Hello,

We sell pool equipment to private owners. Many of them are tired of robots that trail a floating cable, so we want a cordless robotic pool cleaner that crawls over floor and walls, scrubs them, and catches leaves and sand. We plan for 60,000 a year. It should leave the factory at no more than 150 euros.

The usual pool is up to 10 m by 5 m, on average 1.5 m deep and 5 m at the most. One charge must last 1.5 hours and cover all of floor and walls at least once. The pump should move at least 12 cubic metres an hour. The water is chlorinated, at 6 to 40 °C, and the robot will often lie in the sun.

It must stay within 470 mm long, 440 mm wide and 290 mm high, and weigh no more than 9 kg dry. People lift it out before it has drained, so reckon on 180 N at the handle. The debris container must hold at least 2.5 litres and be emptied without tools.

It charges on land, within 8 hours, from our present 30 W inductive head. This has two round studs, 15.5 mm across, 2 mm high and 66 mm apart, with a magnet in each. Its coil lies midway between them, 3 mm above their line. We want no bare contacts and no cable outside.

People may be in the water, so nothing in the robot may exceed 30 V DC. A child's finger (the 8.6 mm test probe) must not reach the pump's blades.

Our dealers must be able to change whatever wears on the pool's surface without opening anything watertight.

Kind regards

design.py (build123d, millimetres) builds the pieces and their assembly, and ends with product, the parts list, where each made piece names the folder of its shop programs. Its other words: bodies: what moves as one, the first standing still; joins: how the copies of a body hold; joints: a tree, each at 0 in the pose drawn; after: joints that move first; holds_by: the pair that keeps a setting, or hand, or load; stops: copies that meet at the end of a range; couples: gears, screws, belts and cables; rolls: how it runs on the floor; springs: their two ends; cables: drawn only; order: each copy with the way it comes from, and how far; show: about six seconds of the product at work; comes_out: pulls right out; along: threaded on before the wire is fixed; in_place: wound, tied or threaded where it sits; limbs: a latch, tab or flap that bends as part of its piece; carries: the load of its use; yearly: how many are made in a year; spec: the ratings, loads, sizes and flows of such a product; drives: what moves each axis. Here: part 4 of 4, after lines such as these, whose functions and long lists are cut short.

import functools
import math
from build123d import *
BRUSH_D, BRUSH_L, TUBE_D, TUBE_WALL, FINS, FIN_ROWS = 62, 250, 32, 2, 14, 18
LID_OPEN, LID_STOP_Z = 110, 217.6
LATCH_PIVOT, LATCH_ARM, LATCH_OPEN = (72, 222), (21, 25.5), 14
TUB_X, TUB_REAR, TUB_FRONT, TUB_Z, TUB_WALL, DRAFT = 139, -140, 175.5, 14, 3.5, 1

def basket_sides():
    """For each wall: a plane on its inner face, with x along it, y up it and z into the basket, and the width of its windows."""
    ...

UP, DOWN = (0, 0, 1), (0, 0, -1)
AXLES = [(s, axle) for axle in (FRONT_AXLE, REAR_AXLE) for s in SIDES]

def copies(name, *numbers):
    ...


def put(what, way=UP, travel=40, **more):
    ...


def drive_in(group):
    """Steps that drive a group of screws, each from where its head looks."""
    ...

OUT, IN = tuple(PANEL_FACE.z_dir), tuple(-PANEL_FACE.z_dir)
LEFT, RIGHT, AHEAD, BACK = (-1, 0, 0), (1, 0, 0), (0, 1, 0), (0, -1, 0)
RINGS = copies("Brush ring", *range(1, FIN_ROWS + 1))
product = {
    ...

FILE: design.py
    "order": [
        {"group": "cover", "steps": [
            put("Box cover-1"), put("Lip seal-5"), put("Lip seal-6"), put("Heat spreader-1", DOWN), put(["Pump motor-1", "Pump shaft-1"], DOWN, 50), *drive_in("pump"),
            put("Cable socket-1"), put("Gland nut-1", DOWN), put("Relief valve-1"), put("Gland nut-3", DOWN), put("Main board-1", DOWN, 70), *drive_in("main board")]},
        {"group": "battery", "steps": [put("Battery pack-1"), put("Battery pad-1", DOWN), put("Battery pad-2")]},
        {"group": "motor unit", "steps": [
            put("Motor box-1"), put("Lip seal-1", LEFT), put("Lip seal-2", LEFT), put("Lip seal-3", RIGHT), put("Lip seal-4", RIGHT),
            {"put": ["Motor seat-2"], "path": [[-10, 0, 0], [0, 0, 110]]}, {"put": ["Motor seat-1"], "path": [[10, 0, 0], [0, 0, 70]]},
            {"put": ["Drive gearbox-2", "Drive motor-2", "Drive shaft-2"], "path": [[-45, 0, 0], [0, 0, 110]]}, *drive_in("right"),
            {"put": ["Drive gearbox-1", "Drive motor-1", "Drive shaft-1"], "path": [[45, 0, 0], [0, 0, 70]]}, *drive_in("left"),
            put("@battery", UP, 120), put("Cover seal-1"), put("@cover", UP, 95), *drive_in("cover")]},
        {"group": "pod cover", "steps": [put("Pod cover-1"), put("Cable gland-1", IN), put("Gland nut-2", OUT)]},
        {"group": "button", "steps": [put("Power button-1"), put("Button magnet-1", IN, 20)]},
        {"group": "panel", "steps": [
            put("Rear panel-1"), put("@button", IN), put("Button cup-1", IN), put(["Charging coil-1", *copies("Light pipe", 1, 2, 3, 4), *copies("Charger cup", 1, 2)], IN), put(copies("Magnet", 1, 2), IN),
            {"put": ["Potting-1"], "in_place": "poured"}, put("Panel board-1", IN), *drive_in("panel board"), put("@pod cover", IN)]},
        {"group": "tail", "steps": [put("Panel carrier-1"), put("@panel", OUT, 70), *drive_in("panel")]},
        {"group": "left plate", "steps": [put("Left side plate-1"), put(copies("Gear bush", 1, 2), LEFT), put(copies("Axle", 1, 2), RIGHT, 60)]},
        {"group": "right plate", "steps": [put("Right side plate-1"), put(copies("Gear bush", 3, 4), RIGHT)]},
        {"group": "brush", "steps": [put("Brush tube-1"), *[put(ring, RIGHT, BRUSH_L + 5) for ring in RINGS], put("Brush hub-1", LEFT), put("Brush hub-2", RIGHT)]},
        *[{"group": f"wheel {n}", "steps": [put(wheel_copy), put(f"Wheel bush-{n}", (-s, 0, 0)), put(f"Wheel bush-{n + 4}", (s, 0, 0))]}
          for n, (wheel_copy, (s, _)) in enumerate(zip(copies("Front wheel", 1, 2) + copies("Rear wheel", 1, 2), AXLES), 1)],
        {"group": "shell", "steps": [
            put("Upper shell-1"), put("Handle grip-1", DOWN, 70), *drive_in("grip"), put("Fascia-1", AHEAD, 80), *drive_in("fascia"),
            {"put": ["Hand recess-1"], "path": [[0, -28, 0], [0, 0, -130]]}, *drive_in("recess"), put(copies("Float", 1, 2), DOWN, 130)]},
        *[{"group": f"{size} filter {n}", "steps": [put(f"{size} filter frame-{n}"), put(f"{size} filter mesh-{n}", tuple(-basket_sides()[k + n - 1][0].z_dir))]} for k, size in ((0, "Long"), (2, "Short")) for n in (1, 2)],
        {"group": "basket floor", "steps": [put("Basket floor-1"), put("Inlet flap-1"), *drive_in("flap")]},
        {"group": "basket", "steps": [
            put("Basket frame-1"), *[put(f"@{size} filter {n}", tuple(basket_sides()[k + n - 1][0].y_dir), 160) for k, size in ((0, "Long"), (2, "Short")) for n in (1, 2)],
            put("Basket rim-1"), *drive_in("rim"), put("Basket handle-1"), put("Hinge pin-3", LEFT), put("Hinge pin-4", RIGHT),
            {"put": ["@basket floor"], "path": [[0, 1.9, 0], [0, 0, -50]]}, put("Hinge pin-5", LEFT), put("Hinge pin-6", RIGHT)]},
        {"group": "lid", "steps": [
            put("Lid-1"), put("Latch spring-1", DOWN), put("Latch-1", DOWN), put("Latch pin-1", RIGHT, 90),
            put("Outlet grille-1", DOWN, 60), put("Outlet duct-1", DOWN, 60), put("Lid liner-1", DOWN, 60), *drive_in("lid")]},
        put("Tub-1"), put("Drain flap-1", DOWN), *drive_in("drain"),
        put("@tail", BACK, 80), *drive_in("carrier"),
        put("@left plate", LEFT, 400), *drive_in("left plate"), put("@right plate", RIGHT, 60), *drive_in("right plate"),
        put("Side float-1", UP, 130), {"put": ["@motor unit"], "path": [[0, 0, 4.5], [0, -10, 0], [0, 0, 200]]}, *drive_in("unit"),
        put("Impeller-1"), *drive_in("impeller"), put("Filter well-1", UP, 190), *drive_in("well"), put("Shroud-1", UP, 70), *drive_in("shroud"), put("Cable plug-1"),
        put("@brush", AHEAD, 80), put(["Drive pinion-1", "Brush pinion-1"], LEFT, 50), put(["Drive pinion-2", "Brush pin-1"], RIGHT, 50),
        *[put(f"@wheel {n}", (s, 0, 0), 50) for n, (s, _) in enumerate(AXLES, 1)],
        put(copies("Washer", 1, 3), LEFT), put(copies("Washer", 2, 4), RIGHT), *drive_in("axle"),
        put("Track-1", LEFT, 50), put("Track-2", RIGHT, 50), put(["Front cap-1", "Rear cap-1"], LEFT), put(["Front cap-2", "Rear cap-2"], RIGHT),
        put("@shell", UP, 150), *drive_in("shell"), put("Deck-1"), *drive_in("deck"),
        put("@basket", UP, 230), put("@lid", UP, 60), put("Hinge pin-1", LEFT, 60), put("Hinge pin-2", RIGHT, 60),
    ],
    "show": [
        {"move": {"roll": 320, "impeller": -2880}, "seconds": 2.5, "steady": True},
        {"move": {"latch": LATCH_OPEN}, "seconds": 0.4},
        {"move": {"lid": LID_OPEN}, "seconds": 1},
        {"move": {"basket handle": -90}, "seconds": 0.6},
        {"move": {"basket": 230}, "seconds": 1.5},
    ],
    "carries": [{"on": ["Basket floor-1"], "newtons": 15}],  # a basket full of wet leaves and sand
    # The standard cycle, at full flow; with the pump at 2500 rpm the pack lasts 2.5 hours.
    "spec": {
        "grams": 8100, "size": [396, 423, 255], "volts": 21.6, "watts": 58, "ip": 68, "run_hours": 1.5, "depth_m": 5, "ambient": 40,
        "use": "outdoor, wet, under water", "celsius": [6, 40],
        "flows": [{"of": "water", "bar": 0.04, "in": [0, -12, TUB_Z + 3], "out": [0, -60, 235], "open": {"inlet flap": 70}, "bore": 15}],
        "loads": [{"on": "Handle grip-1", "newtons": 180, "way": [0, 0.7, 0.7]}],  # lifted out full of water
    },
}
